**Product: adjustable rail kit for a 1U network switch in a four-post rack**

**Who and why**
- Data-hall technicians mount and swap switches from the front aisle. They need a pair of rails that stays in the rack while the switch comes out.

**Must fit**
- EIA-310 rack: 44.45 mm unit, holes at 6.35, 22.225 and 38.1 mm, rows 465.1 ±1.6 mm apart, opening 450 mm minimum.
- Posts 1.5 to 3 mm thick, with 9.5 mm square or 7.1 mm round holes, 700 to 875 mm between inner faces.
- Switch 438 mm wide, 500 mm deep and up to 43.66 mm high. Each side has six M4 holes at mid-height, 20, 170, 292, 354, 416 and 478 mm from the front.
- M5 rack screws, tightened to 2.8 N·m.

**Targets**
- Carries a 15 kg switch; its rear sags 1 mm at most.
- Kit under 2.5 kg.
- Height within 43.66 mm; 482.6 mm at most across the front of the posts.
- Rails go into the posts without tools and release with 25 N or less at each end.
- Loaded switch slides with under 50 N.
- Switch stops by itself after at least 200 mm of travel, until deliberately released.
- Post fixings, end stops and pulling points take a 150 N hand pull.
- Side-cooled switch: air passes the rails over at least 250 mm of depth.
- Switch and rails bond electrically to painted posts.

**Use**
- Dry indoor air, 0 to 40 °C. Depth set once; a few switch swaps in a lifetime.

**Volume and supply**
- 25,000 kits a year.
- We are a sheet-metal firm with laser cutting, presses, brakes, welding, machining and powder coating. Suppliers offer castings, extrusions, mouldings, roll forming, headed parts, springs, bearings and plating.

---

**Six millimetres beside the switch**

The opening is 450 and the switch 438, so 6 mm is left on each side. A tray under the switch would be simplest, but a full-height switch leaves only 44.45 − 43.66 = 0.79 mm in its unit, less than a 1.2 mm floor. The switch has to hang by its sides.

Each rail therefore gets a member that screws to the switch and leaves with it, and a member that stays in the rack. Ball slides would run more easily, but do I need them? Fifteen kilograms weighs 147 N. Drawn half out, the switch balances at the front posts and the rear of the rail pushes up on the lips with about 11 N, so the contacts carry 147 + 2 × 11 = 169 N. At a friction of 0.2 that is 34 N, against 50 allowed. Greased steel on steel will do.

The inner rail is a 1.0 mm hat section. Its flat steps ride on the edges of the outer rail's lips, and its brims run behind them, overlapping each lip by 2.9 mm. Over the brims the pair measures 449.5 mm, which passes the opening. The rows of holes may stand 0.8 mm off nominal per side, so each inner rail can float 1 mm to either side.

**A rail that changes length**

Separate fixed lengths would mean a different kit for each rack. Two slotted plates with clamp screws would cover the range, but need a tool and rely on friction. I telescope a lipped channel inside the outer channel instead. Once both ends are latched, the posts themselves hold the length.

Closed, the rail is 660 mm over its end plates. The latch claws stand 12.4 mm beyond each end, 684.8 mm in all, so it goes straight in between posts 700 apart. With 240 mm of travel it reaches 900, and 215 mm of overlap remains.

Play in that overlap turns into sag. With 0.2 mm of sliding clearance per side over a 203 mm base, the joint can kink by 0.4/203 rad, which drops the rail there by about 0.44 mm. Two dimples in each outer flange, 0.15 mm high and placed at the ends of the shortest overlap, leave 0.05 mm per side and cut this to about 0.11 mm.

The outer channel is 40 mm high and 20 deep. It and the rear bracket are of 1.2 mm galvanised S320GD, the extension of DX51D as thick. A riveted guide of S355 traps the extension's lips against the outer web, so the extension keeps its track when the switch is out. The guide also holds both stops: the rear bracket's turned-in neck meets its end when closed, and a stud on the extension meets its tab when open.

The switch ends at 500 mm, but the inner rail runs on to 610. Its tail puts the rear weight on the outer rail's end at 613, where the extension lies inside.

**Two kinds of post, one head**

Two stepped pegs enter the top and bottom holes of the unit. The 9.2 mm root fits a square hole and the 6.8 mm tip a round one. A 45° cone between them seats a round hole 3.25 mm ahead of the end plate. The middle hole takes a pressed-in M5 nut with the same cone.

A spring bolt through a hole is the usual quick latch, but all three holes are taken. I hook round the post's inner edge instead. Each latch has two claws, so that the switch's ear can reach the post between them, and two barbs on each claw, one for each kind of post. The barbs pull inboard of the pivot, so a pull on the rail turns them shut.

The worst case is 150 N on the outer barbs. Each claw takes 75 N at 3.85 mm from the middle of a shank 1.5 × 2.8 mm: 147 MPa in bending plus 18 in tension. One claw alone would see about 330 MPa, still under the 355 of S355 and the 340 of HC340LA, its cold-rolled counterpart.

A torsion spring of 1 mm stainless wire closes the latch. Pressed fully open it gives about 92 N·mm, which is 13 N at the lever's nose, 7.2 mm from the pivot.

**Stopping the switch half out**

A stainless leaf on each inner rail rides over two ramped teeth going in and hooks behind them coming out, after 250 mm from the end plate. The switch is then at its balance, with some 320 mm of brim still in the lips. The technician presses both leaves, with about 3 to 4.5 N each, and draws the switch out. The teeth belong to a bridge welded between the outer flanges at the mouth, which also ties those flanges together.

The ears carry the pull tabs, and their pips cut through the post's paint. At the rear, the toothed washer of the rack screw does that.

**Letting the air through**

Diamonds and triangles leave crossed struts 2.8 mm wide in the outer web. The extension has seven diamonds of its own and the inner rail has large windows.

**Making 50,000 rails a year**

The volume pays for progressive dies for the outer rail, bracket, guide, bridge, inner rail, catch, ear, lever and hook. They ask for round corners on punches and relief slots beside bends. The outer rail's end plate and flanges follow on the brake. Its dimples are struck after that, on a gauge just higher than the batch's extensions, to keep the folds' scatter out of the play. The extension has one section all along, so it is punched flat and roll formed. Pegs, nuts, pins and studs are cold headed, and the springs are coiled on a wire former. Rivets, M5 × 12 rack screws with captive toothed cup washers, and M4 × 5 wafer-head screws are bought.

**Putting it together**

1. Rivet the pegs and press the nut into the outer rail, then weld in the bridge through the open head.
2. Fit hook, spring and pin, spin the pin's end, and rivet on the lever. Rivet in the guide.
3. Build the rear bracket in the same way, riveting it to the extension before its latch goes in.
4. Slide the extension in from the rear and rivet the stop stud through the lattice.
5. Weld the ear and rivet the catch to the inner rail, and slide it in from the front.

**Check against the brief**

- Height and rows: met. Height is 43 mm over the end plates, the highest feature, and the 1 mm of float covers the rows' 0.8 mm a side.
- Front width: 481.6 mm nominal. Each pull tab ends 0.5 mm inside the panel's width, since the full 482.6 would leave no margin for scatter in the ears' position. To be tested on a gauge.
- Post spacing 700 to 875: met, with 675 to 900.
- Load of 15 kg: I estimate about 130 MPa in the outer rail with the switch drawn out, and 190 in the heads' necks with 250 N sideways as well. DX51D typically yields at 220, which its standard doesn't guarantee, so the outer rail and rear bracket are of S320GD, which guarantees 320, though it springs back more. To be tested.
- Sag of 1 mm: to be tested. I estimate 0.9 mm with 15 kg at 900, but loose tolerances could add 0.3. At 1.2 that is a miss, which is why the dimples are struck after folding. What that gains has to be measured.
- Both hole types, posts 1.5 to 3 mm: met at a 450 opening, where the barbs overlap the edge by 0.9 mm or more; missed on wider openings. Each millimetre wider takes 0.5 mm, so at 452 there may be no overlap left. The end plates must be notched under the claws, which can then close further; how deep has to be worked out from the widest opening the buyer names. On a 1.5 mm square-hole post the rail can shift about 2 mm until it is screwed.
- Fitting and release: on nominal posts the claws snap shut without tools. Opening takes 13 N at the nose and about 18 N pressed 5 mm from the pivot, of 25 allowed, so the force is met. The open barb clears a nominal post by 0.9 mm, but by only 0.1 where the holes are 466.7 apart and the opening is still 450. There the claws' tips can also butt on the post's edge, and a thumb has to open them; with the notches it has to on nominal posts too. To be tested on such a rack.
- Sliding force: met at 34 N, if the grease keeps friction at 0.2.
- Self-stop: met. Post thickness and cones leave at least 243 mm of travel.
- Hand pull of 150 N: met by the depth stops, with 150 × 1.9/6.3 = 45 MPa in the stud's 4 mm tail and 150 × 2.9/4.8 = 91 in the bracket's neck, and by the latch hooks at a 450 opening; missed by the hooks on wider ones, where they can lose the post's edge; the catch is to be tested at 150 N and against a jerk, once it is worked out how far a pull straightens its sloping leaf off the teeth. Missed by the pull tabs, which I estimate bend above some 70 N each. That is ample for sliding, but the tabs are no handle for yanking. The ear must be 2.5 mm thick, for 70 × (2.5/1.5)² = 194 N at DX51D's typical yield, to be tested with a pull of 150; its welds, the rack screw's grip and the washer's room beside the tab have to be worked out.
- Air over 250 mm: met, with about 280 mm at the worst setting. Only about a quarter of the area is open through all three members, so the switch's temperature is to be tested.
- Mass: met at about 1.9 kg, under the limit of 2.5.
- Bonding: to be tested on painted posts.
- Switch fit: met, with 438 mm between the inner rails and a 4.5 mm hole at each of the six places a side.
- Rack screws at 2.8 N·m: not shown. The torque that the nut's knurl holds in the 1.2 mm end plate has to be worked out, then tested on both kinds of post.

One limit remains: beyond the catch, hands carry the switch.

Two changes aren't in the model below yet: the notches and the thicker ears. Both hold up its release, the notches above all, since a switch could fall.

design.py (build123d, millimetres) builds the pieces and their assembly, and ends with product, the parts list, where each made piece names the folder of its shop programs. Its other words: bodies: what moves as one, the first standing still; joins: how the copies of a body hold; joints: a tree, each at 0 in the pose drawn; stops: copies that meet at the end of a range; springs: their two ends; order: each copy with the way it comes from, and how far; show: about six seconds of the product at work; stands: false if it is held, hung or bolted down; mounted: what a wall, door or bench holds; beside: lies by the product; part_of: the larger machine; limbs: a latch, tab or flap that bends as part of its piece; carries: the load of its use; yearly: how many are made in a year; spec: the ratings, loads, sizes and flows of such a product; tools: tool points with their payload.

FILE: design.py
"""Four-post rail kit for a 1U switch. Rail pieces: x from the front post, y inward from the web, z from mid-height."""

from math import atan2, cos, degrees, radians, sin, tan

from build123d import *


T = 1.2  # sheet
R = 1.2  # inside radius of its bends
BEND = R + T
CORNER = 0.8  # of punched outlines
RELIEF = 1.4  # slots beside bends
PLAY = 0.25  # a side, between pieces that slide
LENGTH = 660  # over the end plates, closed; the posts stand 15 further apart at least, to let the claws in
TRAVEL = 240  # of the extension
RIVET_D, RIVET_HOLE = 2.5, 2.6

# Rack to EIA-310: posts 1.5 to 3 thick, with square holes of 9.5 or round ones of 7.1
RACK_HOLES, RACK_OPENING, PEG_PITCH, PEG_Y = 465.1, 450, 31.75, 8.5
POST_EDGE = PEG_Y + (RACK_HOLES - RACK_OPENING) / 2
RACK_PANEL = 482.6
SWITCH_WIDTH, FLOAT = 438, 1  # each inner rail floats sideways, for holes 465.1 +- 1.6 apart

# Outer rail
HEIGHT, DEPTH, LIP = 40, 20, 5
FLANGE_START, OUTER_END = 27, 613
FLARE_X, FLARE, FLARE_ANGLE, FUNNEL = 25, 5, 12, 1.5  # the lips' ends turn inward and apart, to lead the brims in
VENT_START, VENT_PITCH, VENTS = 44.5, 28.4, 14
VENT_HALF = 12.2  # half the diagonal of a diamond
GUIDE_COLUMNS = (543, 606)
GUIDE_RIVETS = [(x, z) for x in GUIDE_COLUMNS for z in (-8.7, 8.7)]

# Head, alike at both ends. A square-hole post lies on the end plate, a round-hole post on the cones of pegs and nut
PEGS = [(PEG_Y, -PEG_PITCH / 2), (PEG_Y, PEG_PITCH / 2)]
PEG_ROOT, PEG_TIP, PEG_STEP, PEG_CHAMFER = 9.2, 6.8, 3.4, 1
PEG_LENGTH = 7.5
PEG_TAIL, PEG_HOLE, PEG_HEAD = 3.5, 3.6, 5.2  # a punch as wide as the head passes the flange
THREAD, NUT_D, NUT_HOLE, NUT_FLANGE = 5, 8.2, 8.1, 10  # in the post's middle hole
PLATE_HEIGHT, PLATE_DEPTH = 43, POST_EDGE + PLAY - FLOAT  # its edge backs the inner rail
HEAD_START, HEAD_FLANGE = 4.2, 8
PIVOT_X, PIVOT_Y = PIVOT = (11, 12)
PIN_D, PIN_HOLE, PIN_HEAD, PIN_HEAD_H, PIN_SPUN = 4, 4.2, 6, 1.2, 5.6
BOSS = 4.5  # radius of the metal round the pin

# Torsion spring
WIRE, COIL_R, COIL_PITCH, COILS, PRELOAD = 1, 2.8, 1.1, 4.5, 30
SPRING_FOOT = (PIVOT_X - COIL_R, -0.5, 3.2)  # tip of the leg that lies in a notch of the head, above the rack screw
SPRING_HAND = (PIVOT_X + COIL_R, -1.5, SPRING_FOOT[2] + COILS * COIL_PITCH)  # tip of the leg on the hook's base

# Latch
SWING = 14  # until the lever's nose meets the head
LEVER_T, LEVER_HALF, LEVER_NOSE, LEVER_TAIL, LEVER_BEVEL = 1, 12, 3.8, 27.5, 4
LEVER_GAP = (PIVOT_X - BEND) * sin(radians(SWING)) - (PIVOT_Y - BEND) * (1 - cos(radians(SWING)))
SIGHT_X, SIGHT_W, SIGHT_H = 9.5, 7, 8  # window in the lever
LATCH_RIVETS = [(19, -3.9), (19, 3.9)]
HOOK_T, HOOK_HALF = 1.5, 10.5
BASE_START, BASE_END, WINDOW_START, WINDOW_END = PIVOT_X + COIL_R + WIRE / 2, 23.7, 10, 24.5  # under the lever
THROAT, SHANK = 15.7, 2.8  # where a claw passes the post's edge
SQUARE_BARB, ROUND_BARB, UNDERCUT = (-3.7, 14.2), (-7, 12.6), 0.3  # crests; a pull turns them shut
HOOK_RAMP = [(-7.6, 12.6), (-10, 14), (-12.4, 16.4)]  # 30 degrees, then 45

# Extension and rear bracket
EXT_START, EXT_END = 158, LENGTH - 26
EXT_VENT_START, EXT_VENTS = 209, 7
EXT_PLAY, EXT_LIP = 0.2, 4.2
EXT_HALF = HEIGHT / 2 - T - EXT_PLAY
BRACKET_HEIGHT = 2 * (EXT_HALF + T)
NECK_HALF, NECK_START, SHOULDER = 10, 43, 31  # from the rear post
NECK_DEPTH, FINGER_END, FINGER_EDGE = 13, 45, 13
BRACKET_RIVETS = [(x, (BEND + T + FINGER_EDGE) / 2) for x in (32, 40)]  # in each finger

# Dimples in the outer flanges, at both ends of the shortest overlap: the extension slides on them with little play
DIMPLE_L, DIMPLE_W, DIMPLE_R, DIMPLE_H, DIMPLE_Y, DIMPLE_INSET = 3, 1.5, 0.6, 0.15, 11.5, 6
DIMPLES = (EXT_START + TRAVEL + DIMPLE_INSET, OUTER_END - DIMPLE_INSET)

# Stop stud, in place of one triangle of the extension, and the guide, whose tab it meets edge on
STOP_X, STOP_Z, STOP_CROSSING = 312, 9, 3
STOP_D, STOP_LENGTH, STOP_TAIL, STOP_HOLE, STOP_HEAD = 6, 3, 4, 4.1, 5.8
GUIDE_START, GUIDE_HALF = 536, 16.5
TAB_START, TAB_END, TAB_HEIGHT = STOP_X + STOP_D / 2 + TRAVEL, 594, 9.2
DISH, DISH_HALF, DISH_RIM = T + 2 * PLAY, 11.7, 2.8

# Bridge between the outer flanges
BRIDGE_T, BRIDGE_START, BRIDGE_END, BRIDGE_FOOT = 1.5, 21, 38, 3
TOOTH_KNEE, TOOTH_END, TOOTH_TOP, TOOTH_HALF = 23.5, 30, 19.3, 7

# Inner rail, for a switch 500 deep, whose weight it takes on to the outer rail's end; its brims pass the EIA-310 opening
INNER_T, INNER_R, INNER_START, INNER_LENGTH = 1, 0.8, -1.5, 610
BRIM_END, RAMP, RAMP_RISE = INNER_LENGTH - 16, 10, 2.7
BRIM_Y, BRIM_HALF, STEP_HALF = PLATE_DEPTH + FLOAT, 17.9, HEIGHT / 2 - LIP - PLAY
INNER_FACE = PEG_Y + (RACK_HOLES - SWITCH_WIDTH) / 2
SCREW_PITCH, SCREW_LAND, SCREW_HOLE, PORT_HALF = 62, 5, 4.5, 10.9
SCREW_HOLES = [(20, 0), (170, 0)] + [(292 + i * SCREW_PITCH, 0) for i in range(4)]
PORTS = [(-10, 3), (28, 66), (70, 119), (123, 164), (199, 287)]  # the first is open, and clears the claws
PORTS += [(x + SCREW_LAND, x + SCREW_PITCH - SCREW_LAND) for x, _ in SCREW_HOLES[2:-1]]

# Catch: a leaf on a pad in the inner rail. It stops the switch half out, where the hands take it at its balance
DRAW = 250
CATCH_T, CATCH_STEM, CATCH_HALF, CATCH_HEAD, CATCH_ANGLE, CATCH_PRESS = 0.8, 9, 8, 5, 1.7, 2.1
PAD_X, PAD_L, PAD_W, PAD_H = 186, 16, 6.5, 0.8
CATCH_ROOT, CATCH_Y = PAD_X + PAD_L / 2 + 2, INNER_FACE - INNER_T - PAD_H - CATCH_T / 2
CATCH_RIVETS, CATCH_RIVET_D, CATCH_HOLE = [(PAD_X - 4.5, 0), (PAD_X + 4.5, 0)], 2, 2.1

# Ear. Its slot clears the nut over the whole float, and its pips cut through the post's paint
EAR_T, EAR_FOOT, EAR_HALF, EAR_SLOT = 1.5, 14.5, 8.3, NUT_D + 0.6
PIP_D, PIP_H, PIPS = 1.5, 0.4, [(PEG_Y, -6.35), (PEG_Y, 6.35)]
GRIP_Y = PEG_Y - (RACK_PANEL - RACK_HOLES - EAR_T) / 2 + 0.5  # the pull tabs end 0.5 inside the EIA-310 panel's width
GRIP_END = -7.5  # pull tab
SLOT_END = -4.2  # the slot runs on through the tab's bend, and leaves room for the screw's washer

# Loose screws: shank, length beyond the head, head across
CUP = 2.5  # depth of the rack screw's washer, which clears the nut's end on the thinnest post
RACK_SCREW = (THREAD, 12 - CUP, 11.5)
CHASSIS_SCREW = (4, 5, 7.5)


def both_sides(half):
    """An outline that is symmetric about mid-height, from its upper half."""
    return half + [(p[0], -p[1], *p[2:]) for p in reversed(half)]


def rounded(points):
    """Adds an outline with round corners to the sketch; a third number is a corner's own radius."""
    corners, arcs = [Vector(p[:2]) for p in points], []
    with BuildLine() as line:
        for i, point in enumerate(points):
            corner, radius = corners[i], point[2] if len(point) > 2 else CORNER
            back, on = ((corners[j % len(points)] - corner).normalized() for j in (i - 1, i + 1))
            reach = radius / tan(radians(back.get_angle(on)) / 2)
            arcs.append((corner + back * reach, corner + on * reach))
            if radius:
                TangentArc(*arcs[-1], tangent=-back)
        for (_, start), (end, _) in zip(arcs, arcs[1:] + arcs[:1]):
            Line(start, end)
    make_face(line.edges())


def bent(points, t=T, r=R):
    """Adds the section of a bent strip to the sketch, from its middle line."""
    middle, left, right = [Vector(p) for p in points], [], []
    legs = [(b - a).normalized() for a, b in zip(middle, middle[1:])]
    for point, before, after in zip(middle, [Vector()] + legs, legs + [Vector()]):
        cross, aside = before.cross(after).Z, Vector(0, 0, t / 2).cross(before + after) / (1 + before.dot(after))
        turn = (cross > 0) - (cross < 0)
        left.append((point.X + aside.X, point.Y + aside.Y, abs(turn) * (r + t / 2) - turn * t / 2))
        right.append((point.X - aside.X, point.Y - aside.Y, abs(turn) * (r + t / 2) + turn * t / 2))
    rounded(left + right[::-1])


def web_plane(y):
    """Sketch plane with x along the rail and z up; it faces outward."""
    return Plane.XZ.offset(-y)


def circles(places, d, mode=Mode.ADD):
    with Locations(*places):
        Circle(d / 2, mode=mode)


def lattice(start, count, land=None):
    """Diamonds, and triangles above and below the crossings of the struts; one upper triangle may stay as a land."""
    apex = VENT_PITCH / 2 - VENT_HALF
    with BuildSketch() as diamond:
        rounded([(VENT_HALF, 0), (0, VENT_HALF), (-VENT_HALF, 0), (0, -VENT_HALF)])
    with BuildSketch() as triangle:
        rounded([(0, apex), (VENT_HALF - apex, VENT_HALF), (apex - VENT_HALF, VENT_HALF)])
    diamonds = [Pos(start + i * VENT_PITCH, 0) * diamond.sketch for i in range(count)]
    return diamonds + [Pos(start + (i + 0.5) * VENT_PITCH, 0) * Rot(0, 0, turn) * triangle.sketch
                       for i in range(count - 1) for turn in (0, 180) if (i, turn) != (land, 0)]


def head(end, height, flange):
    """Side plate with its pivot flanges and the hook's window, and the end plate with the holes for pegs and nut."""
    lug, top, half = PIVOT_X + BOSS, PIVOT_Y + BOSS, HOOK_HALF + PLAY
    with BuildPart() as part:
        with BuildSketch(Plane.YZ.offset(HEAD_START)):
            bent(both_sides([(top, (height - T) / 2), (T / 2, (height - T) / 2)]))
        extrude(amount=end - HEAD_START)
        with BuildSketch():
            rounded([(HEAD_START, 0, 0), (end, 0, 0), (end, flange, 0), (lug + 3, flange, 2),
                     (lug, top, 2), (HEAD_START, top, 2)])
            circles([PIVOT], PIN_HOLE, Mode.SUBTRACT)
        extrude(amount=height, both=True, mode=Mode.INTERSECT)
        with BuildSketch():
            bent([(T / 2, PLATE_DEPTH), (T / 2, T / 2), (HEAD_START, T / 2)])
        extrude(amount=PLATE_HEIGHT / 2, both=True)
        fillet(part.edges().filter_by(Axis.X).group_by(Axis.X)[0].group_by(Axis.Y)[-1], 2)
        with BuildSketch(web_plane(T)):
            with Locations(*both_sides([(HEAD_START - RELIEF / 2, height / 2)])):
                SlotOverall(2 * BEND + RELIEF, RELIEF, rotation=90)
            rounded(both_sides([(WINDOW_START, half), (WINDOW_END, half)]))
            with Locations((WINDOW_START, SPRING_FOOT[2])):
                RectangleRounded(2 * (WINDOW_START - SPRING_FOOT[0]) + WIRE, RELIEF, WIRE / 2)
        extrude(amount=T, mode=Mode.SUBTRACT)
        with BuildSketch(Plane.YZ):
            circles(PEGS, PEG_HOLE)
            circles([(PEG_Y, 0)], NUT_HOLE)
        extrude(amount=T, mode=Mode.SUBTRACT)
    return part.part


def lip_ends():
    """The two tongues at the front of the lips."""
    y, low, high, knee = DEPTH - T / 2, HEIGHT / 2 - LIP, HEIGHT / 2 - BEND, FLARE_X - 0.5
    tip = Vector(FLARE_X, y) + Vector(-FLARE, 0).rotate(Axis.Z, -FLARE_ANGLE)
    with BuildPart() as part:
        with BuildSketch():
            bent([(FLANGE_START, y), (FLARE_X, y), tip])
        extrude(amount=HEIGHT / 2)
        with BuildSketch(web_plane(0)):
            rounded([(FLANGE_START, low, 0), (knee, low, 0), (tip.X - 0.5, low + FUNNEL, 0), (tip.X - 0.5, high + FUNNEL, 0),
                     (knee, high, 0), (FLANGE_START, high, 0)])
        extrude(amount=-2 * DEPTH, mode=Mode.INTERSECT)
        mirror(about=Plane.XY)
    return part.part


def make_outer_rail():
    side, lip = (HEIGHT - T) / 2, HEIGHT / 2 - LIP
    with BuildPart() as part:
        with BuildSketch(Plane.YZ.offset(FLANGE_START)):
            bent(both_sides([(DEPTH - T / 2, lip), (DEPTH - T / 2, side), (T / 2, side)]))
        extrude(amount=OUTER_END - FLANGE_START)
        add([lip_ends(), head(FLANGE_START, HEIGHT, HEAD_FLANGE)])
        with BuildSketch(web_plane(T)):
            add(lattice(VENT_START, VENTS))
            circles(GUIDE_RIVETS, RIVET_HOLE)
        extrude(amount=T, mode=Mode.SUBTRACT)
        for way in (1, -1):
            flange = Plane((0, 0, -way * HEIGHT / 2), x_dir=(1, 0, 0), z_dir=(0, 0, way))
            dishes(flange, [(x, way * DIMPLE_Y) for x in DIMPLES], DIMPLE_L, DIMPLE_W, DIMPLE_H, T, DIMPLE_R)
    return part.part


def make_bridge():
    """Ties the outer flanges together and backs the brims. The catch rides over its two teeth, and hooks behind them.
    They are bent up from a notch in the web, between the feet, which back them against the switch's knock."""
    t, neck, root = BRIDGE_T, TOOTH_HALF + R, PLATE_DEPTH + R
    web, foot, tooth = PLATE_DEPTH - t / 2, HEIGHT / 2 - T - t / 2, TOOTH_HALF - t / 2
    with BuildPart() as part:
        with BuildSketch(Plane.YZ.offset(BRIDGE_START)):
            bent([(TOOTH_TOP, tooth), (web, tooth), (web, neck + t)], t)
        extrude(amount=TOOTH_END - BRIDGE_START)
        with BuildSketch():
            rounded([(BRIDGE_START, 0, 0), (TOOTH_END, 0, 0), (TOOTH_END, TOOTH_TOP, 0.3), (TOOTH_END - 2, TOOTH_TOP),
                     (TOOTH_KNEE, root, 0), (BRIDGE_START, root, 0)])
        extrude(amount=neck, mode=Mode.INTERSECT)
        with BuildSketch(Plane.YZ.offset(BRIDGE_START), mode=Mode.PRIVATE) as quadrant:  # the ramps run on through the bends
            with Locations((root, neck)):
                Rectangle(2 * t, 2 * t, align=Align.MAX)
        lead = Solid.extrude_linear_with_rotation(quadrant.sketch.face(), (BRIDGE_START, root, neck), (TOOTH_KNEE - BRIDGE_START, 0, 0), 90)
        add(lead, mode=Mode.SUBTRACT)
        with BuildSketch(Plane.YZ.offset(BRIDGE_START)):
            bent([(BRIDGE_FOOT, foot), (web, foot), (web, neck)], t)
        extrude(amount=BRIDGE_END - BRIDGE_START)
        mirror(about=Plane.XY)
        with BuildSketch(web_plane(PLATE_DEPTH)):
            rounded(both_sides([(TOOTH_END + t, neck, 1), (TOOTH_END, neck, 0), (TOOTH_END, neck + t, 0), (BRIDGE_END, neck + t, 0)]))
        extrude(amount=t)
        fillet(part.edges().filter_by(Axis.Z).group_by(Axis.Y)[0], 2)
    return part.part


def make_extension():
    side, web, lip = EXT_HALF - T / 2, PLATE_DEPTH - T / 2, T + PLAY + T / 2
    with BuildPart() as part:
        with BuildSketch(Plane.YZ.offset(EXT_START)):
            bent(both_sides([(lip, EXT_HALF - EXT_LIP), (lip, side), (web, side)]))
        extrude(amount=EXT_END - EXT_START)
        with BuildSketch(web_plane(PLATE_DEPTH)):
            add(lattice(EXT_VENT_START, EXT_VENTS, STOP_CROSSING))
            circles([(STOP_X, STOP_Z)], STOP_HOLE)
        extrude(amount=T, mode=Mode.SUBTRACT)
        with BuildSketch():
            circles([(LENGTH - x, y) for x, y in BRACKET_RIVETS], RIVET_HOLE)
        extrude(amount=EXT_HALF, both=True, mode=Mode.SUBTRACT)
    return part.part


def make_rear_bracket():
    """Lies like the front head, x from its own post. Two fingers are riveted on the extension; the neck turns in as a stop."""
    wall, neck = LENGTH - OUTER_END - T / 2, NECK_START + 1
    with BuildPart() as part:
        add(head(SHOULDER, BRACKET_HEIGHT, FINGER_EDGE))
        with BuildSketch(Plane.XY.offset(EXT_HALF), Plane.XY.offset(-EXT_HALF - T)):
            rounded([(SHOULDER, BEND + T, 0), (FINGER_END, BEND + T, 2), (FINGER_END, FINGER_EDGE, 2), (SHOULDER, FINGER_EDGE, 0)])
        extrude(amount=T)
        with BuildSketch():
            circles(BRACKET_RIVETS, RIVET_HOLE)
        extrude(amount=BRACKET_HEIGHT, both=True, mode=Mode.SUBTRACT)
        with BuildSketch(web_plane(T)):
            rounded(both_sides([(SHOULDER, BRACKET_HEIGHT / 2 - BEND - T, 0), (NECK_START, NECK_HALF, 2), (neck, NECK_HALF, 0)]))
        extrude(amount=T)
        with BuildSketch():
            bent([(neck, T / 2), (wall, T / 2), (wall, NECK_DEPTH)])
        extrude(amount=NECK_HALF, both=True)
        fillet(part.edges().filter_by(Axis.X).group_by(Axis.X)[-1].group_by(Axis.Y)[-1], 2)
    return part.part


def dishes(plane, places, length, width, height, t, corner=2):
    """Embosses the sheet that lies on the plane; length and width are those of the flat tops."""
    for z, mode in ((t, Mode.ADD), (0, Mode.SUBTRACT)):
        with BuildSketch(plane.offset(z + height)) as tops:
            with Locations(*places):
                RectangleRounded(length, width, corner)
        extrude(tops.sketch, amount=-height, taper=-45, mode=mode)


def make_guide():
    """Lies rim down. Its two dishes are riveted to the outer web, and the rim traps the extension's lips."""
    root = STOP_Z - T / 2 - BEND
    with BuildPart() as part:
        with BuildSketch():
            rounded(both_sides([(GUIDE_START, GUIDE_HALF, 2), (OUTER_END, GUIDE_HALF, 2)]))
            with Locations((TAB_START - 2 * RELIEF, root)):
                RectangleRounded(TAB_END - TAB_START + 4 * RELIEF, GUIDE_HALF, CORNER, align=Align.MIN, mode=Mode.SUBTRACT)
        extrude(amount=T)
        with BuildSketch(Plane.YZ.offset(TAB_START)):
            bent([(root, T / 2), (STOP_Z, T / 2), (STOP_Z, -TAB_HEIGHT)])
        extrude(amount=TAB_END - TAB_START)
        dishes(Plane.XY, [(x, 0) for x in GUIDE_COLUMNS], 2 * DISH_RIM, 2 * DISH_HALF, DISH, T)
        with BuildSketch():
            circles(GUIDE_RIVETS, RIVET_HOLE)
        extrude(amount=T + DISH, mode=Mode.SUBTRACT)
    return part.part


def make_inner_rail():
    """A hat section whose flat steps ride on the outer lips. They end in ramps, which lead the brims past post and extension."""
    t, nose, root = INNER_T, BRIM_END + RELIEF, BRIM_Y + RAMP_RISE + CORNER
    brim, step, web = BRIM_Y + t / 2, STEP_HALF - t / 2, INNER_FACE - t / 2
    with BuildPart() as part:
        with BuildSketch(Plane.YZ.offset(INNER_START)):
            bent(both_sides([(brim, BRIM_HALF), (brim, step), (web, step)]), t, INNER_R)
        extrude(amount=BRIM_END - INNER_START)
        fillet(part.edges().filter_by(Axis.Y).filter_by(lambda e: abs(e.center().Z) > STEP_HALF + t), 1)
        with BuildSketch(Plane.YZ.offset(BRIM_END)):
            bent(both_sides([(root, step), (web, step)]), t, INNER_R)
        extrude(amount=INNER_LENGTH - BRIM_END)
        with BuildSketch(Plane.XY.offset(STEP_HALF - t), Plane.XY.offset(-STEP_HALF)):
            rounded([(nose, root, 0), (nose, BRIM_Y), (INNER_LENGTH - RAMP, BRIM_Y, 3), (INNER_LENGTH, BRIM_Y + RAMP_RISE, 0.5),
                     (INNER_LENGTH, root, 0)])
        extrude(amount=t)
        dishes(web_plane(INNER_FACE), [(PAD_X, 0)], PAD_L, PAD_W, PAD_H, t)
        with BuildSketch(web_plane(INNER_FACE)):
            for start, end in PORTS:
                rounded(both_sides([(start, PORT_HALF, 1.5), (end, PORT_HALF, 1.5)]))
            circles(SCREW_HOLES, SCREW_HOLE)
            circles(CATCH_RIVETS, CATCH_HOLE)
        extrude(amount=t + PAD_H, mode=Mode.SUBTRACT)
    return part.part


def make_catch():
    """A leaf with a cross head. The thumb presses its stem toward the switch, in front of the post."""
    start, shoulder = PAD_X - PAD_L / 2 - 1, TOOTH_END + DRAW
    end = shoulder + CATCH_HEAD
    with BuildPart() as part:
        with BuildSketch():
            bent([(start, CATCH_Y), (CATCH_ROOT, CATCH_Y), (end, CATCH_Y - (end - CATCH_ROOT) * tan(radians(CATCH_ANGLE)))],
                 CATCH_T, 10 * CATCH_T)
        extrude(amount=CATCH_HALF, both=True)
        with BuildSketch(web_plane(INNER_FACE)):
            rounded(both_sides([(start, CATCH_STEM / 2, 1.5), (shoulder, CATCH_STEM / 2, 0.5), (shoulder, CATCH_HALF, 0.5),
                                (end - 0.1, CATCH_HALF)]))
            circles(CATCH_RIVETS, CATCH_HOLE, Mode.SUBTRACT)
        extrude(amount=INNER_FACE, mode=Mode.INTERSECT)
    return part.part

def make_ear():
    """Its foot is spot welded into the hat. The rack screw clamps ear, post and end plate together; the tab is pulled."""
    foot, plate = INNER_FACE - INNER_T - EAR_T / 2, -PIP_H - EAR_T / 2
    with BuildPart() as part:
        with BuildSketch():
            bent([(EAR_FOOT, foot), (plate, foot), (plate, GRIP_Y), (GRIP_END, GRIP_Y)], EAR_T)
        extrude(amount=EAR_HALF, both=True)
        corners = part.edges().filter_by(Axis.Y).group_by(Axis.X)
        fillet(corners[0] + corners[-1], 2)
        with BuildSketch(Plane.YZ):
            with Locations((PEG_Y, 0)):
                SlotCenterToCenter(2 * FLOAT, EAR_SLOT)
        extrude(amount=-PIP_H - EAR_T, mode=Mode.SUBTRACT)
        with BuildSketch(web_plane(PEG_Y)):
            RectangleRounded(-2 * SLOT_END, EAR_SLOT, CORNER)
        extrude(amount=PLATE_DEPTH, mode=Mode.SUBTRACT)
        for x, mode in ((0, Mode.ADD), (-EAR_T, Mode.SUBTRACT)):
            with BuildSketch(Plane.YZ.offset(x)):
                circles(PIPS, PIP_D)
            extrude(amount=-PIP_H, mode=mode)
    return part.part


def make_latch_lever():
    """A thumb plate over the head's window. Pressing its nose opens the claws."""
    with BuildPart() as part:
        with BuildSketch(web_plane(-LEVER_GAP)):
            rounded(both_sides([(LEVER_NOSE, LEVER_HALF, 2), (LEVER_TAIL - LEVER_BEVEL, LEVER_HALF, 2),
                                (LEVER_TAIL, LEVER_HALF - LEVER_BEVEL, 2)]))
            with Locations((SIGHT_X, 0)):
                RectangleRounded(SIGHT_W, SIGHT_H, CORNER, mode=Mode.SUBTRACT)
            circles(LATCH_RIVETS, RIVET_HOLE, Mode.SUBTRACT)
        extrude(amount=LEVER_T)
    return part.part


def make_latch_hook():
    """A channel on the pin. Its two claws reach round the post's edge, each with a barb for either kind of post."""
    base, blade, back = HOOK_T / 2 - LEVER_GAP, HOOK_HALF - HOOK_T / 2, THROAT + SHANK
    (near, near_y), (far, far_y), (tip, tip_y) = SQUARE_BARB, ROUND_BARB, HOOK_RAMP[-1]
    with BuildPart() as part:
        with BuildSketch(Plane.YZ.offset(tip)):
            bent(both_sides([(back, blade), (base, blade)]), HOOK_T, HOOK_T)
        extrude(amount=BASE_END - tip)
        with BuildSketch():
            body = [(PIVOT_X - BOSS, PIVOT_Y - BOSS, 3), (BASE_START, 3, 2), (BASE_START, -LEVER_GAP, 0), (BASE_END, -LEVER_GAP, 0),
                    (BASE_END, 3, 2), (PIVOT_X + BOSS, PIVOT_Y + BOSS, 3), (T, back, 3), (near, back, 3)]
            ramp = [(tip, tip_y + CORNER, 0.4), (tip, tip_y, 0.4), (*HOOK_RAMP[1], 3), HOOK_RAMP[0]]
            barbs = [(far, far_y, 0.2), (far - UNDERCUT, near_y - UNDERCUT, 0.3), (near, near_y, 0.2), (near, THROAT, 0.3)]
            seat = [(0, THROAT), (2 * T, 2 * PLATE_DEPTH - THROAT, 2)]  # lies on the end plate's edge
            rounded(body + ramp + barbs + seat)
            circles([PIVOT], PIN_HOLE, Mode.SUBTRACT)
        extrude(amount=HOOK_HALF, both=True, mode=Mode.INTERSECT)
        with BuildSketch(web_plane(-LEVER_GAP)):
            circles(LATCH_RIVETS, RIVET_HOLE)
        extrude(amount=-HOOK_T, mode=Mode.SUBTRACT)
    return part.part


def make_latch_spring():
    """Wound so that the thumb closes it. Its legs spread between the head's window and the hook's base."""
    coil = Pos(*PIVOT, SPRING_FOOT[2]) * Rot(0, 0, 180) * Helix(COIL_PITCH, COILS * COIL_PITCH, COIL_R, lefthand=True)
    with BuildPart() as part:
        with BuildLine():
            Line(SPRING_FOOT, coil @ 0)
            add(coil)
            Line(coil @ 1, SPRING_HAND)
        with BuildSketch(Plane(SPRING_FOOT, z_dir=(0, 1, 0))):
            Circle(WIRE / 2)
        sweep()
    return part.part


def turned(profile):
    with BuildPart() as part:
        with BuildSketch(Plane.XZ):
            Polygon(*profile, align=None)
        revolve(axis=Axis.Z)
    return part.part


def headed_end(d, across, height):
    return [(0, height), (across / 2 - 0.4, height), (across / 2, height - 0.4), (across / 2, 0), (d / 2, 0)]


def set_end(d, across, z):
    return [(d / 2, z), (across / 2, z), (across / 2, z - 0.5), (d / 2, z - 1), (0, z - 1)]


def cone(d):
    """From the pegs' tip diameter out to d, at 45 degrees: it leads into a square hole, and seats a round one."""
    return [(PEG_TIP / 2, PEG_STEP), (d / 2, PEG_STEP - (d - PEG_TIP) / 2)]


def peg_end():
    """From the tip down to the end plate's face at z = 0."""
    tip = PEG_TIP / 2
    return [(0, PEG_LENGTH), (tip - PEG_CHAMFER, PEG_LENGTH), (tip, PEG_LENGTH - PEG_CHAMFER), *cone(PEG_ROOT),
            (PEG_ROOT / 2, 0), (PEG_TAIL / 2, 0)]


def make_peg():
    return turned(peg_end() + set_end(PEG_TAIL, PEG_HEAD, -T))


def nut_profile(bore):
    return [(bore / 2, PEG_STEP), *cone(NUT_D), (NUT_D / 2, -T), (NUT_FLANGE / 2, -T), (NUT_FLANGE / 2, -2 * T), (bore / 2, -2 * T)]


def make_nut():
    """Knurled, and pressed through the end plate from behind."""
    return turned(nut_profile(THREAD))


def make_pivot_pin():
    return turned(headed_end(PIN_D, PIN_HEAD, PIN_HEAD_H) + set_end(PIN_D, PIN_SPUN, -HEIGHT))


def make_stop_stud():
    return turned(headed_end(STOP_TAIL, STOP_D, STOP_LENGTH) + set_end(STOP_TAIL, STOP_HEAD, -T))


def make_rivet(d, grip):
    """Semi-tubular, as rolled over two sheets; the head bears on z = 0."""
    head = [(0, 0.3), (0.5, 0.24), (0.9, 0.08), (0.9, 0), (0.5, 0)]
    roll = [(0.5, 0), (0.76, 0), (0.72, -0.16), (0.52, -0.22), (0.35, -0.12), (0.35, 0), (0, 0.16)]
    return turned([(r * d, z * d) for r, z in head] + [(r * d, z * d - grip) for r, z in roll])


def cross_recess(z, across):
    for plane in (Plane.XZ, Plane.YZ):
        with BuildSketch(plane) as wing:
            Polygon((-across / 2, z), (-0.5, z - across / 2), (0.5, z - across / 2), (across / 2, z), align=None)
        extrude(wing.sketch, amount=0.5, both=True, mode=Mode.SUBTRACT)


def make_rack_screw():
    """Its cup washer spans the nut's end, and the toothed rim bites on the ear or through the rear post's paint."""
    (d, length, across), skirt, rim, top = RACK_SCREW, 2, 1.2, 5
    with BuildPart() as part:
        add(turned([(0, top), (across / 2 - rim, top), (across / 2 - rim, skirt + 1), (across / 2, skirt), (across / 2, 0),
                    (across / 2 - rim, 0), (NUT_D / 2, CUP), (d / 2, CUP), (d / 2, -length), (0, -length)]))
        fillet(part.edges().sort_by(Axis.Z)[-1], 1.8)
        cross_recess(top, d)
    return part.part


def make_chassis_screw():
    (d, length, across), top = CHASSIS_SCREW, 1.5
    with BuildPart() as part:
        add(turned([(0, top), (across / 2, top), (across / 2, 0), (d / 2, 0), (d / 2, -length), (0, -length)]))
        fillet(part.edges().sort_by(Axis.Z)[-1], 1)
        cross_recess(top, d)
    return part.part


def lying(screw, first, along, across, columns, rows):
    d, length, head_d = screw
    tilt = atan2((head_d - d) / 2, length)
    pose = Pos(0, 0, head_d / 2 * cos(tilt)) * Rot(0, 0, 50) * Rot(0, degrees(tilt) - 90, 0)
    return [Pos(Vector(first) + Vector(along) * i + Vector(across) * j) * pose for i in range(columns) for j in range(rows)]


RAILS = [Pos(0, 0, PLATE_HEIGHT / 2), Pos(65, 99, PLATE_HEIGHT / 2)]
REAR = Pos(LENGTH, 0, 0) * Rot(0, 180, 0)
HEADS = [rail * end for rail in RAILS for end in (Pos(), REAR)]
OUTWARD, INWARD, FORWARD = Rot(90, 0, 0), Rot(-90, 0, 0), Rot(0, -90, 0)
FINGERS = [Rot(turn, 0, 0) * Pos(0, 0, BRACKET_HEIGHT / 2) for turn in (0, 180)]
PIN_TOPS = [HEIGHT / 2, HEIGHT - BRACKET_HEIGHT / 2]  # one pin serves both heads; at the rear it has end float

if __name__ == "__main__":
    outer, extension, bracket, inner = make_outer_rail(), make_extension(), make_rear_bracket(), make_inner_rail()
    lever, hook, spring, pin, peg = make_latch_lever(), make_latch_hook(), make_latch_spring(), make_pivot_pin(), make_peg()
    guide, bridge, catch, ear, stud, nut = make_guide(), make_bridge(), make_catch(), make_ear(), make_stop_stud(), make_nut()
    rivet, latch_rivet = make_rivet(RIVET_D, 2 * T), make_rivet(RIVET_D, LEVER_T + HOOK_T)
    catch_rivet = make_rivet(CATCH_RIVET_D, INNER_T + CATCH_T)
    rack_screw, chassis_screw = make_rack_screw(), make_chassis_screw()
    assembly = Compound(children=[
        *[rail * outer for rail in RAILS],  # Outer rail
        *[rail * extension for rail in RAILS],  # Extension
        *[rail * REAR * bracket for rail in RAILS],  # Rear bracket
        *[rail * Pos(0, 2 * T + DISH, 0) * OUTWARD * guide for rail in RAILS],  # Guide
        *[rail * bridge for rail in RAILS],  # Bridge
        *[rail * inner for rail in RAILS],  # Inner rail
        *[rail * catch for rail in RAILS],  # Catch
        *[rail * ear for rail in RAILS],  # Ear
        *[rail * Pos(STOP_X, PLATE_DEPTH - T, STOP_Z) * OUTWARD * stud for rail in RAILS],  # Stop stud
        *[end * lever for end in HEADS],  # Latch lever
        *[end * hook for end in HEADS],  # Latch hook
        *[end * spring for end in HEADS],  # Latch spring
        *[end * Pos(*PIVOT, z) * pin for end, z in zip(HEADS, PIN_TOPS * 2)],  # Pivot pin
        *[end * Pos(0, y, z) * FORWARD * peg for end in HEADS for y, z in PEGS],  # Peg
        *[end * Pos(0, PEG_Y, 0) * FORWARD * nut for end in HEADS],  # Nut
        *[rail * Pos(x, 2 * T, z) * INWARD * rivet for rail in RAILS for x, z in GUIDE_RIVETS],  # Rivet
        *[rail * Pos(LENGTH - x, y, 0) * face * rivet for rail in RAILS for face in FINGERS for x, y in BRACKET_RIVETS],  # Rivet
        *[end * Pos(x, HOOK_T - LEVER_GAP, z) * INWARD * latch_rivet for end in HEADS for x, z in LATCH_RIVETS],  # Latch rivet
        *[rail * Pos(x, INNER_FACE - PAD_H, z) * INWARD * catch_rivet for rail in RAILS for x, z in CATCH_RIVETS],  # Catch rivet
        *[place * rack_screw for place in lying(RACK_SCREW, (-34, -91), (23.5, -12), (7, 34.5), 3, 2)],  # Rack screw
        *[place * chassis_screw for place in lying(CHASSIS_SCREW, (31, -129), (20, -6.3), (6.7, 17.7), 4, 3)],  # Chassis screw
    ])

bodies, joins, joints, stops, springs, limbs = {"frame": []}, [], [], [], [], []


def copies(name, first, count):
    return [f"{name}-{first + i}" for i in range(count)]


def at(place, *point):
    return list((place * Pos(*point)).position)


def made(material, *names, **words):
    return {name: {"folder": name.lower().replace(" ", "_"), "material": material, "finish": "zinc steel", **words} for name in names}


def bought_rivet(size, grams):
    return {"bought": f"semi-tubular rivet {size}, oval head, steel", "material": "zinc steel", "finish": "zinc steel",
            "grams": grams, "set": True}


def staked(fasteners, *sheets):
    joins.extend([fastener, sheet, "stake"] for fastener in fasteners for sheet in sheets)


def fit_latch(n, frame, body, side, before_hook):
    """Lists how head n moves and holds, and gives its steps of assembly; side is 1 at the front and -1 at the rear."""
    end, latch = HEADS[n - 1], f"latch {n}"
    lever, hook, spring, pin, nut = (f"{piece}-{n}" for piece in ("Latch lever", "Latch hook", "Latch spring", "Pivot pin", "Nut"))
    pegs, rivets = copies("Peg", 2 * n - 1, 2), copies("Latch rivet", 2 * n - 1, 2)
    bodies[latch] = [lever, hook, *rivets]
    bodies[body] += [frame, pin, spring, nut, *pegs]
    staked([*pegs, pin], frame)
    staked(rivets, lever, hook)
    joins.append([nut, frame, "press"])
    joints.append({"name": latch, "type": "hinge", "on": body, "moves": latch, "at": at(end, *PIVOT, 0), "axis": [0, 0, -side],
                   "range": [0, SWING]})
    stops.extend([{"joint": latch, "at": 0, "between": [hook, frame]}, {"joint": latch, "at": SWING, "between": [lever, frame]}])
    springs.append({"copy": spring, "from": [body, at(end, *SPRING_FOOT)], "to": [latch, at(end, *SPRING_HAND)]})
    hook_way = rivet_way = [[0, 25, 0]]
    if side > 0:  # the hook goes in ahead of the bridge, and the rivets ride under it on a horn anvil
        hook_way, rivet_way = [[-4, 8, 0], [0, 18, 0]], [[0, 5, 0], [23, 0, 0], [0, 20, 0]]
    return [{"put": [frame]},
            {"put": pegs, "from": [-side, 0, 0], "travel": 10},
            {"put": [nut], "path": [[8 * side, 0, 0], [0, 20, 0]]},
            *before_hook,
            {"put": [hook], "path": hook_way},
            {"put": [spring], "from": [0, 1, 0], "travel": 25},
            {"put": [pin], "from": [0, 0, side], "travel": 45},
            {"put": [lever], "from": [0, -1, 0], "travel": 10},
            {"put": rivets, "path": rivet_way}]


def fit_rail(n):
    """Lists how rail n moves and holds, and gives its steps of assembly."""
    outer, extension, bracket, guide, bridge, inner, leaf, ear, stud = (f"{piece}-{n}" for piece in (
        "Outer rail", "Extension", "Rear bracket", "Guide", "Bridge", "Inner rail", "Catch", "Ear", "Stop stud"))
    guide_rivets, bracket_rivets = copies("Rivet", 4 * n - 3, 4), copies("Rivet", 4 * n + 5, 4)
    catch_rivets = copies("Catch rivet", 2 * n - 1, 2)
    rail, depth, draw, catch = RAILS[n - 1], f"depth {n}", f"draw {n}", f"catch {n}"
    bodies.update({depth: [extension, stud, *bracket_rivets], draw: [inner, ear, leaf, *catch_rivets]})
    staked(guide_rivets, outer, guide)
    staked(bracket_rivets, extension, bracket)
    staked(catch_rivets, inner, leaf)
    staked([stud], extension)
    joins.extend([[ear, inner, "weld"], [bridge, outer, "weld"]])  # two spot welds each
    slide = {"type": "slide", "on": "frame", "at": at(rail, OUTER_END / 2, PEG_Y, 0)}
    # The latched posts keep the depth. In use the switch ties both draws together, and the rack screws hold them home
    # At DRAW the catch meets the bridge's teeth; the inner rail comes further only while a thumb presses it
    joints.extend([{"name": depth, **slide, "moves": depth, "axis": [1, 0, 0], "range": [0, TRAVEL]},
                   {"name": draw, **slide, "moves": draw, "axis": [-1, 0, 0], "range": [0, INNER_LENGTH], "comes_out": True,
                    "after": {catch: CATCH_PRESS}}])
    limbs.append({"name": catch, "of": leaf, "box": [[CATCH_ROOT, 0, -HEIGHT / 2], [INNER_LENGTH, INNER_FACE, HEIGHT / 2]],
                  "at": at(rail, CATCH_ROOT, CATCH_Y, 0), "axis": [0, 0, 1], "range": [0, CATCH_PRESS]})
    stops.extend([{"joint": depth, "at": 0, "between": [bracket, guide]}, {"joint": depth, "at": TRAVEL, "between": [stud, guide]},
                  {"joint": draw, "at": 0, "between": [ear, outer]}])
    welding = [{"put": [bridge], "path": [[0, 2, 0], [-18.5, 0, 0], [0, 20, 0]]}]  # through the open head, clear of the dimples
    riveting = [{"put": [extension], "from": [-1, 0, 0], "travel": 30},  # before the latch, so that a horn anvil gets in
                {"put": bracket_rivets[:2], "from": [0, 0, 1], "travel": 10},
                {"put": bracket_rivets[2:], "from": [0, 0, -1], "travel": 10}]
    return [{"group": f"rail {n}", "steps": [
                *fit_latch(2 * n - 1, outer, "frame", 1, welding),
                {"put": [guide], "from": [1, 0, 0], "travel": 85},
                {"put": guide_rivets, "from": [0, 1, 0], "travel": 25},
                {"group": f"extension {n}", "steps": fit_latch(2 * n, bracket, depth, -1, riveting)},
                {"put": [f"@extension {n}"], "from": [1, 0, 0], "travel": OUTER_END - EXT_START + 5},
                {"put": [stud], "from": [0, -1, 0], "travel": 25},
                {"group": f"inner {n}", "steps": [{"put": [inner]}, {"put": [ear], "from": [0, -1, 0], "travel": 10},
                                                  {"put": [leaf], "from": [0, -1, 0], "travel": 10},
                                                  {"put": catch_rivets, "from": [0, 1, 0], "travel": 10}]},
                {"put": [f"@inner {n}"], "from": [-1, 0, 0], "travel": INNER_LENGTH + 15}]},
            {"put": [f"@rail {n}"], "from": [0, 0, 1], "travel": 50}]


def both(joint, value):
    return {f"{joint} {n}": value for n in (1, 2)}


SCREWS = copies("Rack screw", 1, 6) + copies("Chassis screw", 1, 12)
product = {
    "name": "Four-post rack rail kit",
    "yearly": 25000,
    "part_of": "19-inch four-post rack",
    "pieces": {
        **made("galvanised steel S320GD", "Outer rail", "Rear bracket"),
        **made("galvanised steel DX51D", "Extension", "Bridge", "Inner rail", "Ear"),
        **made("steel DC01", "Latch lever"),
        **made("structural steel S355", "Guide", "Latch hook"),
        **made("stainless spring steel 301", "Latch spring", finish="stainless steel"),
        **made("stainless spring steel 301", "Catch", finish="stainless steel"),
        **made("cold-heading steel C10C", "Peg", "Pivot pin", "Stop stud", set=True),
        **made("cold-heading steel C10C", "Nut"),
        "Rivet": bought_rivet("2.5 x 4", 0.18), "Latch rivet": bought_rivet("2.5 x 4", 0.18), "Catch rivet": bought_rivet("2 x 3", 0.1),
        "Rack screw": {"bought": "rack screw M5x12 with captive toothed cup washer", "material": "steel", "finish": "nickel", "grams": 4},
        "Chassis screw": {"bought": "wafer-head screw M4x5", "material": "steel", "finish": "zinc steel", "grams": 0.9}},
    "order": [*fit_rail(1), *fit_rail(2), {"put": SCREWS, "from": [0, 0, 1], "travel": 20}],
    "bodies": bodies, "joins": joins, "joints": joints, "limbs": limbs, "stops": stops, "springs": springs,
    "beside": SCREWS,  # as packed; in use twelve go into the switch and four into the nuts, and two are spare
    "stands": False, "mounted": copies("Peg", 1, 8) + copies("Nut", 1, 4),
    "carries": [{"on": copies("Inner rail", 1, 2), "newtons": 150}],  # it enters through six screws in each
    "show": [{"move": both("depth", 160), "seconds": 1.2},
             {"move": {f"latch {n}": SWING for n in range(1, 5)}, "seconds": 0.5},
             {"move": {f"latch {n}": 0 for n in range(1, 5)}, "seconds": 0.3},
             {"move": both("draw", DRAW), "seconds": 1.2},
             {"move": both("catch", CATCH_PRESS), "seconds": 0.3},
             {"move": both("draw", DRAW + 80), "seconds": 0.6},
             {"move": both("draw", 0), "seconds": 1.2},
             {"move": {**both("catch", 0), **both("depth", 0)}, "seconds": 1}],
    "spec": {"rated_kg": 15, "grams": 1900, "size": [None, None, PLATE_HEIGHT],
             "mates": [["Outer rail-1", "rack 19 rail"], ["Rear bracket-1", "rack 19 rail"], ["Nut-1", "M5"]],
             "swap": {"pull": [-1, 0, 0], "grip": "Ear-1", "release": "catch 1", "tools": True, "undo": copies("Rack screw", 1, 2)},
             "loads": [{"on": "Latch hook-1", "newtons": 200, "way": [-1, 0, 0],
                        "at": at(HEADS[0], SQUARE_BARB[0], THROAT - 0.7, HOOK_HALF - HOOK_T / 2)},
                       {"joint": "depth 1", "newtons": 200}]},
}
